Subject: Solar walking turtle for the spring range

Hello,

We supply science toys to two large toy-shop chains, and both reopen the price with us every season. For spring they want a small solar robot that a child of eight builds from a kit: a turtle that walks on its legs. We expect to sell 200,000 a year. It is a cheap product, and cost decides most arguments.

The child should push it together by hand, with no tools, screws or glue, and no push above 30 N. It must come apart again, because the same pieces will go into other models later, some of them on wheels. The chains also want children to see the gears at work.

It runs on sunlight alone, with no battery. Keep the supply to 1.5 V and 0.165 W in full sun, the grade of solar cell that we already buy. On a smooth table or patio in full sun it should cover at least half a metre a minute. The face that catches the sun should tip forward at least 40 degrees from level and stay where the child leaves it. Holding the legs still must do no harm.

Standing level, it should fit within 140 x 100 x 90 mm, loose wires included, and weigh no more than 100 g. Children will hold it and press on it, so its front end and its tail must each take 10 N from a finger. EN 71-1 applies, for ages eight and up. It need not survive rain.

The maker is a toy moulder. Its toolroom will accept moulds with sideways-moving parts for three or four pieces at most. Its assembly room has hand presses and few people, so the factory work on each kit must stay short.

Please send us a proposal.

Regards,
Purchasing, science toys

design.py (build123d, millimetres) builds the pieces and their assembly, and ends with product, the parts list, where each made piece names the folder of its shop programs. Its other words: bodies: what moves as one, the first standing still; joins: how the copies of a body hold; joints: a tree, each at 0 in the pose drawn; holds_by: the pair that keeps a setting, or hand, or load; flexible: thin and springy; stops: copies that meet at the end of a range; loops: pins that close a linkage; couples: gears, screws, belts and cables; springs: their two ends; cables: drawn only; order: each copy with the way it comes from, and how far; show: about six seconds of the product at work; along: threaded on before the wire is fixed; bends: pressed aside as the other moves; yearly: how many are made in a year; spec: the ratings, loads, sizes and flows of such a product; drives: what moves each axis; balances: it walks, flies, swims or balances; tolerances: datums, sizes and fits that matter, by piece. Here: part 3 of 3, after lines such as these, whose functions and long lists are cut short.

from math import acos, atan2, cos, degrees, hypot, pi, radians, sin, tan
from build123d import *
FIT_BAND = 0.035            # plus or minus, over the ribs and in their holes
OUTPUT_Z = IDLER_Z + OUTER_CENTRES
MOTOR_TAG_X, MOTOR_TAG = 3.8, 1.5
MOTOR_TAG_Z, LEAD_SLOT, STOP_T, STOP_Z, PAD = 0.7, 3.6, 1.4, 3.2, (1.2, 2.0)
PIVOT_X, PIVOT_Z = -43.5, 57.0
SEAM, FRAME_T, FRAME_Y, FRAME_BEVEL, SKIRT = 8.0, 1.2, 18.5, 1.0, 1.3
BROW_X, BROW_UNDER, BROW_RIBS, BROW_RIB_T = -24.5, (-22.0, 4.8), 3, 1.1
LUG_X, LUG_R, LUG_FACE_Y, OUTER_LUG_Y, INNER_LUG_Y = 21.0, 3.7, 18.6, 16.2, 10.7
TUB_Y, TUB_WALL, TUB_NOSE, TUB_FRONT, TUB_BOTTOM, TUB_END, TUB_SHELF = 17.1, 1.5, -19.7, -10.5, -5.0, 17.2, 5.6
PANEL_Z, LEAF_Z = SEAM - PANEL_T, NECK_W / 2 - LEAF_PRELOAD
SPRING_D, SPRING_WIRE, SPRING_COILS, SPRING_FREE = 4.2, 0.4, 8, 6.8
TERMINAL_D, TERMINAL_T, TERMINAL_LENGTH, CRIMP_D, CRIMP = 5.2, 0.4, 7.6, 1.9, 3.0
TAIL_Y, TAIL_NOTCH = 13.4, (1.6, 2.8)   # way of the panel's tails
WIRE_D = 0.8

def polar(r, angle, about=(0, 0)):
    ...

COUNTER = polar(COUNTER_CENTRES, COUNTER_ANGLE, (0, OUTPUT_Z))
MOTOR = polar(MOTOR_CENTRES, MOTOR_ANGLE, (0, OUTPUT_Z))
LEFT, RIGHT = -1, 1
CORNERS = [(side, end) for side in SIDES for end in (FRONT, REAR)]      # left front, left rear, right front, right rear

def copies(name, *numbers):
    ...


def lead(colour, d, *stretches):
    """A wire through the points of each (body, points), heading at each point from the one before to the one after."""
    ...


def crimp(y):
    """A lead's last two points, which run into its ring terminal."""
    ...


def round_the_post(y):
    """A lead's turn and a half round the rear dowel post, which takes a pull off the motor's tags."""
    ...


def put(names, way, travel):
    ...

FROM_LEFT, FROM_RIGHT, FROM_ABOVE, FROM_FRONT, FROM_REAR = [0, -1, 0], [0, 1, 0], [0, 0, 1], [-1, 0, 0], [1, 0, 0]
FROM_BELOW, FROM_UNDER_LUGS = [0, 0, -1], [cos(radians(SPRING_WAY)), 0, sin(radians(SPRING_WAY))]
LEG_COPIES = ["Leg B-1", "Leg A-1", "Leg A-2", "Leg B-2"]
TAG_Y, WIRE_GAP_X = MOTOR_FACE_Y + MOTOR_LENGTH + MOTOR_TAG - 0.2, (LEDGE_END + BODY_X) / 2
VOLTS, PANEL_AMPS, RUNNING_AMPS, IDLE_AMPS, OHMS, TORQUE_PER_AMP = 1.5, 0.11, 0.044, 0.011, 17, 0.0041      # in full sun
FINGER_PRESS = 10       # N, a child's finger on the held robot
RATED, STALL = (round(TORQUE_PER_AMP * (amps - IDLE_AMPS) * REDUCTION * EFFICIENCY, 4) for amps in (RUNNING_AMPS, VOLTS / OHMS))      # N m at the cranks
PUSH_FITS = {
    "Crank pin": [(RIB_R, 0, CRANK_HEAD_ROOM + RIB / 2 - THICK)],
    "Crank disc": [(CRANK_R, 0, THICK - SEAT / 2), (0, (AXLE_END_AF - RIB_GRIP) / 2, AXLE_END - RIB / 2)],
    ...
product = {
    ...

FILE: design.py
    # One rail: the solar panel, 1.5 V and 110 mA in full sun, feeds the motor (44 mA at its rating, 88 mA stalled) directly; there is no driver, sensor or switch.
    # Plus: panel, left tail, left spring, ring terminal, red lead, motor. Minus: motor, black lead, ring terminal, right spring, right tail, panel.
    # Each tail is soldered to its spring, and the spring presses on the ring terminal with 1 N.
    # Shading the panel stops the robot; swapping the terminals reverses it.
    "cables": [
        lead("#d8485a plastic", WIRE_D,
             ("frame", [(MOTOR[0] - MOTOR_TAG_X, TAG_Y, MOTOR[1] + MOTOR_TAG_Z), (6, TAG_Y, MOTOR[1] + MOTOR_TAG_Z), (10.5, TAG_Y - 0.2, 42.2), (13.2, 14.5, 41), (12.6, 11.2, 37.4), (11.1, 10.6, 34),
                        *round_the_post(10.5), (16.3, 7.6, 35), (16.1, 7.3, 41), (15.9, 5.8, 44.2), (15.9, 2, 45.4), (16.8, -1.4, 46.4),
                        (WIRE_GAP_X - 0.1, -3.4, 49), (WIRE_GAP_X, -5.6, 52.8), (19.2, -7.1, 55.4), (22.4, -9.2, 56.6), (27.3, -11, 59.9), (29.5, -11, 66.3), (26.7, -10.5, 73.3),
                        (19.4, -10, 79), (9.4, -10, 81.3), (0.6, -11.5, 79.6)]),
             ("head", [(-6.6, -14, 74), (-11.2, -15.6, 69.4), *crimp(TERMINAL_T / 2 - OUTER_LUG_Y)])),
        lead("black plastic", WIRE_D,
             ("frame", [(MOTOR[0] + MOTOR_TAG_X, TAG_Y, MOTOR[1] - MOTOR_TAG_Z), (10.3, TAG_Y - 0.1, 41), (12.9, 15.6, 39.7), (12.5, 13, 36.6), (10.9, 11.6, 33.6),
                        *round_the_post(11.4), (16.8, 8.6, 35), (16.6, 8.4, 41.5), (16.2, 6, 45.6), (16.6, 3, 47.8), (WIRE_GAP_X - 0.1, 1.2, 50.6),
                        (WIRE_GAP_X, 0.5, 54), (19.3, 3, 60.2), (21.1, 6, 67.1), (20, 9, 75.6), (15.6, 11.5, 80.2), (8.2, 13, 80), (-0.4, 13, 76.7)]),
             ("head", [(-6.7, 11.8, 71.8), (-11.4, 11, 68.2), *crimp(INNER_LUG_Y + TERMINAL_T / 2)])),
        *(lead(colour, 0.5, ("head", [(PIVOT_X + x, side * TAIL_Y, PIVOT_Z + z) for x, z in ((11.5, PANEL_Z), (14, 6.1), (TUB_END, 6.0), polar(SPRING_D / 2, 220, (LUG_X, SEAM)))]))
          for side, colour in ((LEFT, "#d8485a plastic"), (RIGHT, "black plastic"))),      # the panel's tails
    ],
    # Crush ribs and their holes are tuned in the tool until they hold this band: 0.03 to 0.17 of grip.
    "tolerances": {name: {"features": [{"at": list(at), "size": [-FIT_BAND, FIT_BAND]} for at in places]} for name, places in PUSH_FITS.items()},
    "order": [
        # The factory builds the body: its presses put pinion, gears and sockets on their shafts, each to its stop, and the motor into its cradle.
        # The sockets' journals, the red gear's bore, the countershaft's ends and the two inner meshes get a film of silicone-free PAO grease
        # of a grade made for ABS, PC and acetal; the motor, the covers' catches and the outer gears stay dry
        {"group": "body", "steps": [
            {"put": ["Right body half-1"]},
            {"group": "motor", "steps": [{"put": ["Motor can-1", "Motor rotor-1"]}, put("Motor pinion-1", FROM_LEFT, 6)]},
            put("@motor", FROM_LEFT, 25),
            {"group": "train", "steps": [
                {"put": ["Output shaft-1"]}, put("Drive gear-1", FROM_RIGHT, 24), put("Output socket-2", FROM_RIGHT, 8),
                put("Red gear-1", FROM_LEFT, 18), put("Output wheel-1", FROM_LEFT, 10), put("Output socket-1", FROM_LEFT, 8),
                {"group": "counter", "steps": [{"put": ["Countershaft-1"]}, put("Green gear-1", FROM_LEFT, 12)]},
                put("@counter", [COUNTER[0], 0, COUNTER[1] - OUTPUT_Z], 12)]},
            put("@train", FROM_LEFT, 45), put("Left body half-1", FROM_LEFT, 32),
            put("Gearbox cover-1", FROM_FRONT, 10), put("Gearbox cover-2", FROM_REAR, 10)]},
        # The builder pushes the rest together by hand. On each axle's gear, one dotted tooth faces the idler and the other the floor.
        {"put": ["Side beam-2"]},
        put(copies("Cross rod", 1, 2), FROM_LEFT, 8),
        *(step for name, shaft, gear in (("front axle", "Axle-1", "Axle gear-1"), ("rear axle", "Axle-2", "Axle gear-2"), ("idler", "Idler shaft-1", "Axle gear-3"))
          for step in ({"group": name, "steps": [{"put": [shaft]}, put(gear, FROM_RIGHT, 32)]}, put("@" + name, FROM_LEFT, 15))),
        put("Side beam-1", FROM_LEFT, 12),
        put("@body", FROM_ABOVE, 15), put(copies("Guide pin", 1, 2), FROM_LEFT, 16), put(copies("Guide pin", 3, 4), FROM_RIGHT, 16),
        {"group": "neck", "steps": [{"put": ["Neck-1"]}, put("Neck ring-1", FROM_REAR, 12)]},
        put("@neck", FROM_FRONT, 15),
        {"group": "right arch", "steps": [{"put": ["Arch segment-3"]}, put("Arch segment-4", FROM_RIGHT, 6)]},
        put("@right arch", FROM_RIGHT, 20), put("Arch pin-2", FROM_RIGHT, 12),
        put(copies("Cross rod", 3, 4), FROM_LEFT, 50),
        {"group": "left arch", "steps": [{"put": ["Arch segment-1"]}, put("Arch segment-2", FROM_RIGHT, 6)]},
        put("@left arch", FROM_LEFT, 20), put("Arch pin-1", FROM_LEFT, 12),
        *(step for n, (side, end) in enumerate(CORNERS, 1) for step in (
            {"group": f"crank {n}", "steps": [{"put": [f"Crank disc-{n}"]}, put(f"Crank pin-{n}", [0, -side, 0], 20)]},
            put(f"@crank {n}", [0, side, 0], 14), put(LEG_COPIES[n - 1], [0, side, 0], 14), put(f"Collar-{n}", [0, side, 0], 8))),
        # The springs come soldered to the panel's tails: they are squeezed in between the lugs from below, before the tub closes their way.
        {"group": "head", "steps": [
            {"put": ["Panel frame-1"]}, put("Solar panel-1", FROM_BELOW, 14), put(copies("Contact spring", 1, 2), FROM_UNDER_LUGS, 7),
            {"group": "tub", "steps": [{"put": ["Lower head-1"]}, put(copies("Eye", 1, 2), FROM_FRONT, 12), put("Friction leaf-1", FROM_ABOVE, 8)]},
            put("@tub", FROM_BELOW, 14)]},
        put("@head", FROM_ABOVE, 15), put("Ear cap-1", FROM_LEFT, 22), put("Ear cap-2", FROM_RIGHT, 22),
        # The terminals come on the motor's leads; here each is put by itself
        put(copies("Ring terminal", 1, 2), FROM_ABOVE, 8),
        put("Terminal cap-1", FROM_LEFT, 14), put("Terminal cap-2", FROM_RIGHT, 14),
    ],
    "show": [{"move": {"head tilt": -30}, "seconds": 0.8}, {"move": {"head tilt": 0}, "seconds": 0.7}, {"move": {"front crank": 1080}, "seconds": 4.5, "steady": True}],
    "spec": {"size": [125, 85, 69], "grams": 85, "volts": VOLTS, "watts": round(VOLTS * PANEL_AMPS, 3), "use": "toy",
             "loads": [{"joint": "front crank", "newton_metres": STALL},
                       {"on": "Panel frame-1", "newtons": FINGER_PRESS, "way": [0, 0, -1], "at": [PIVOT_X + BROW_X, 0, PIVOT_Z + SEAM]},
                       {"on": "Cross rod-4", "newtons": FINGER_PRESS, "way": [0, 0, -1]}]},
}
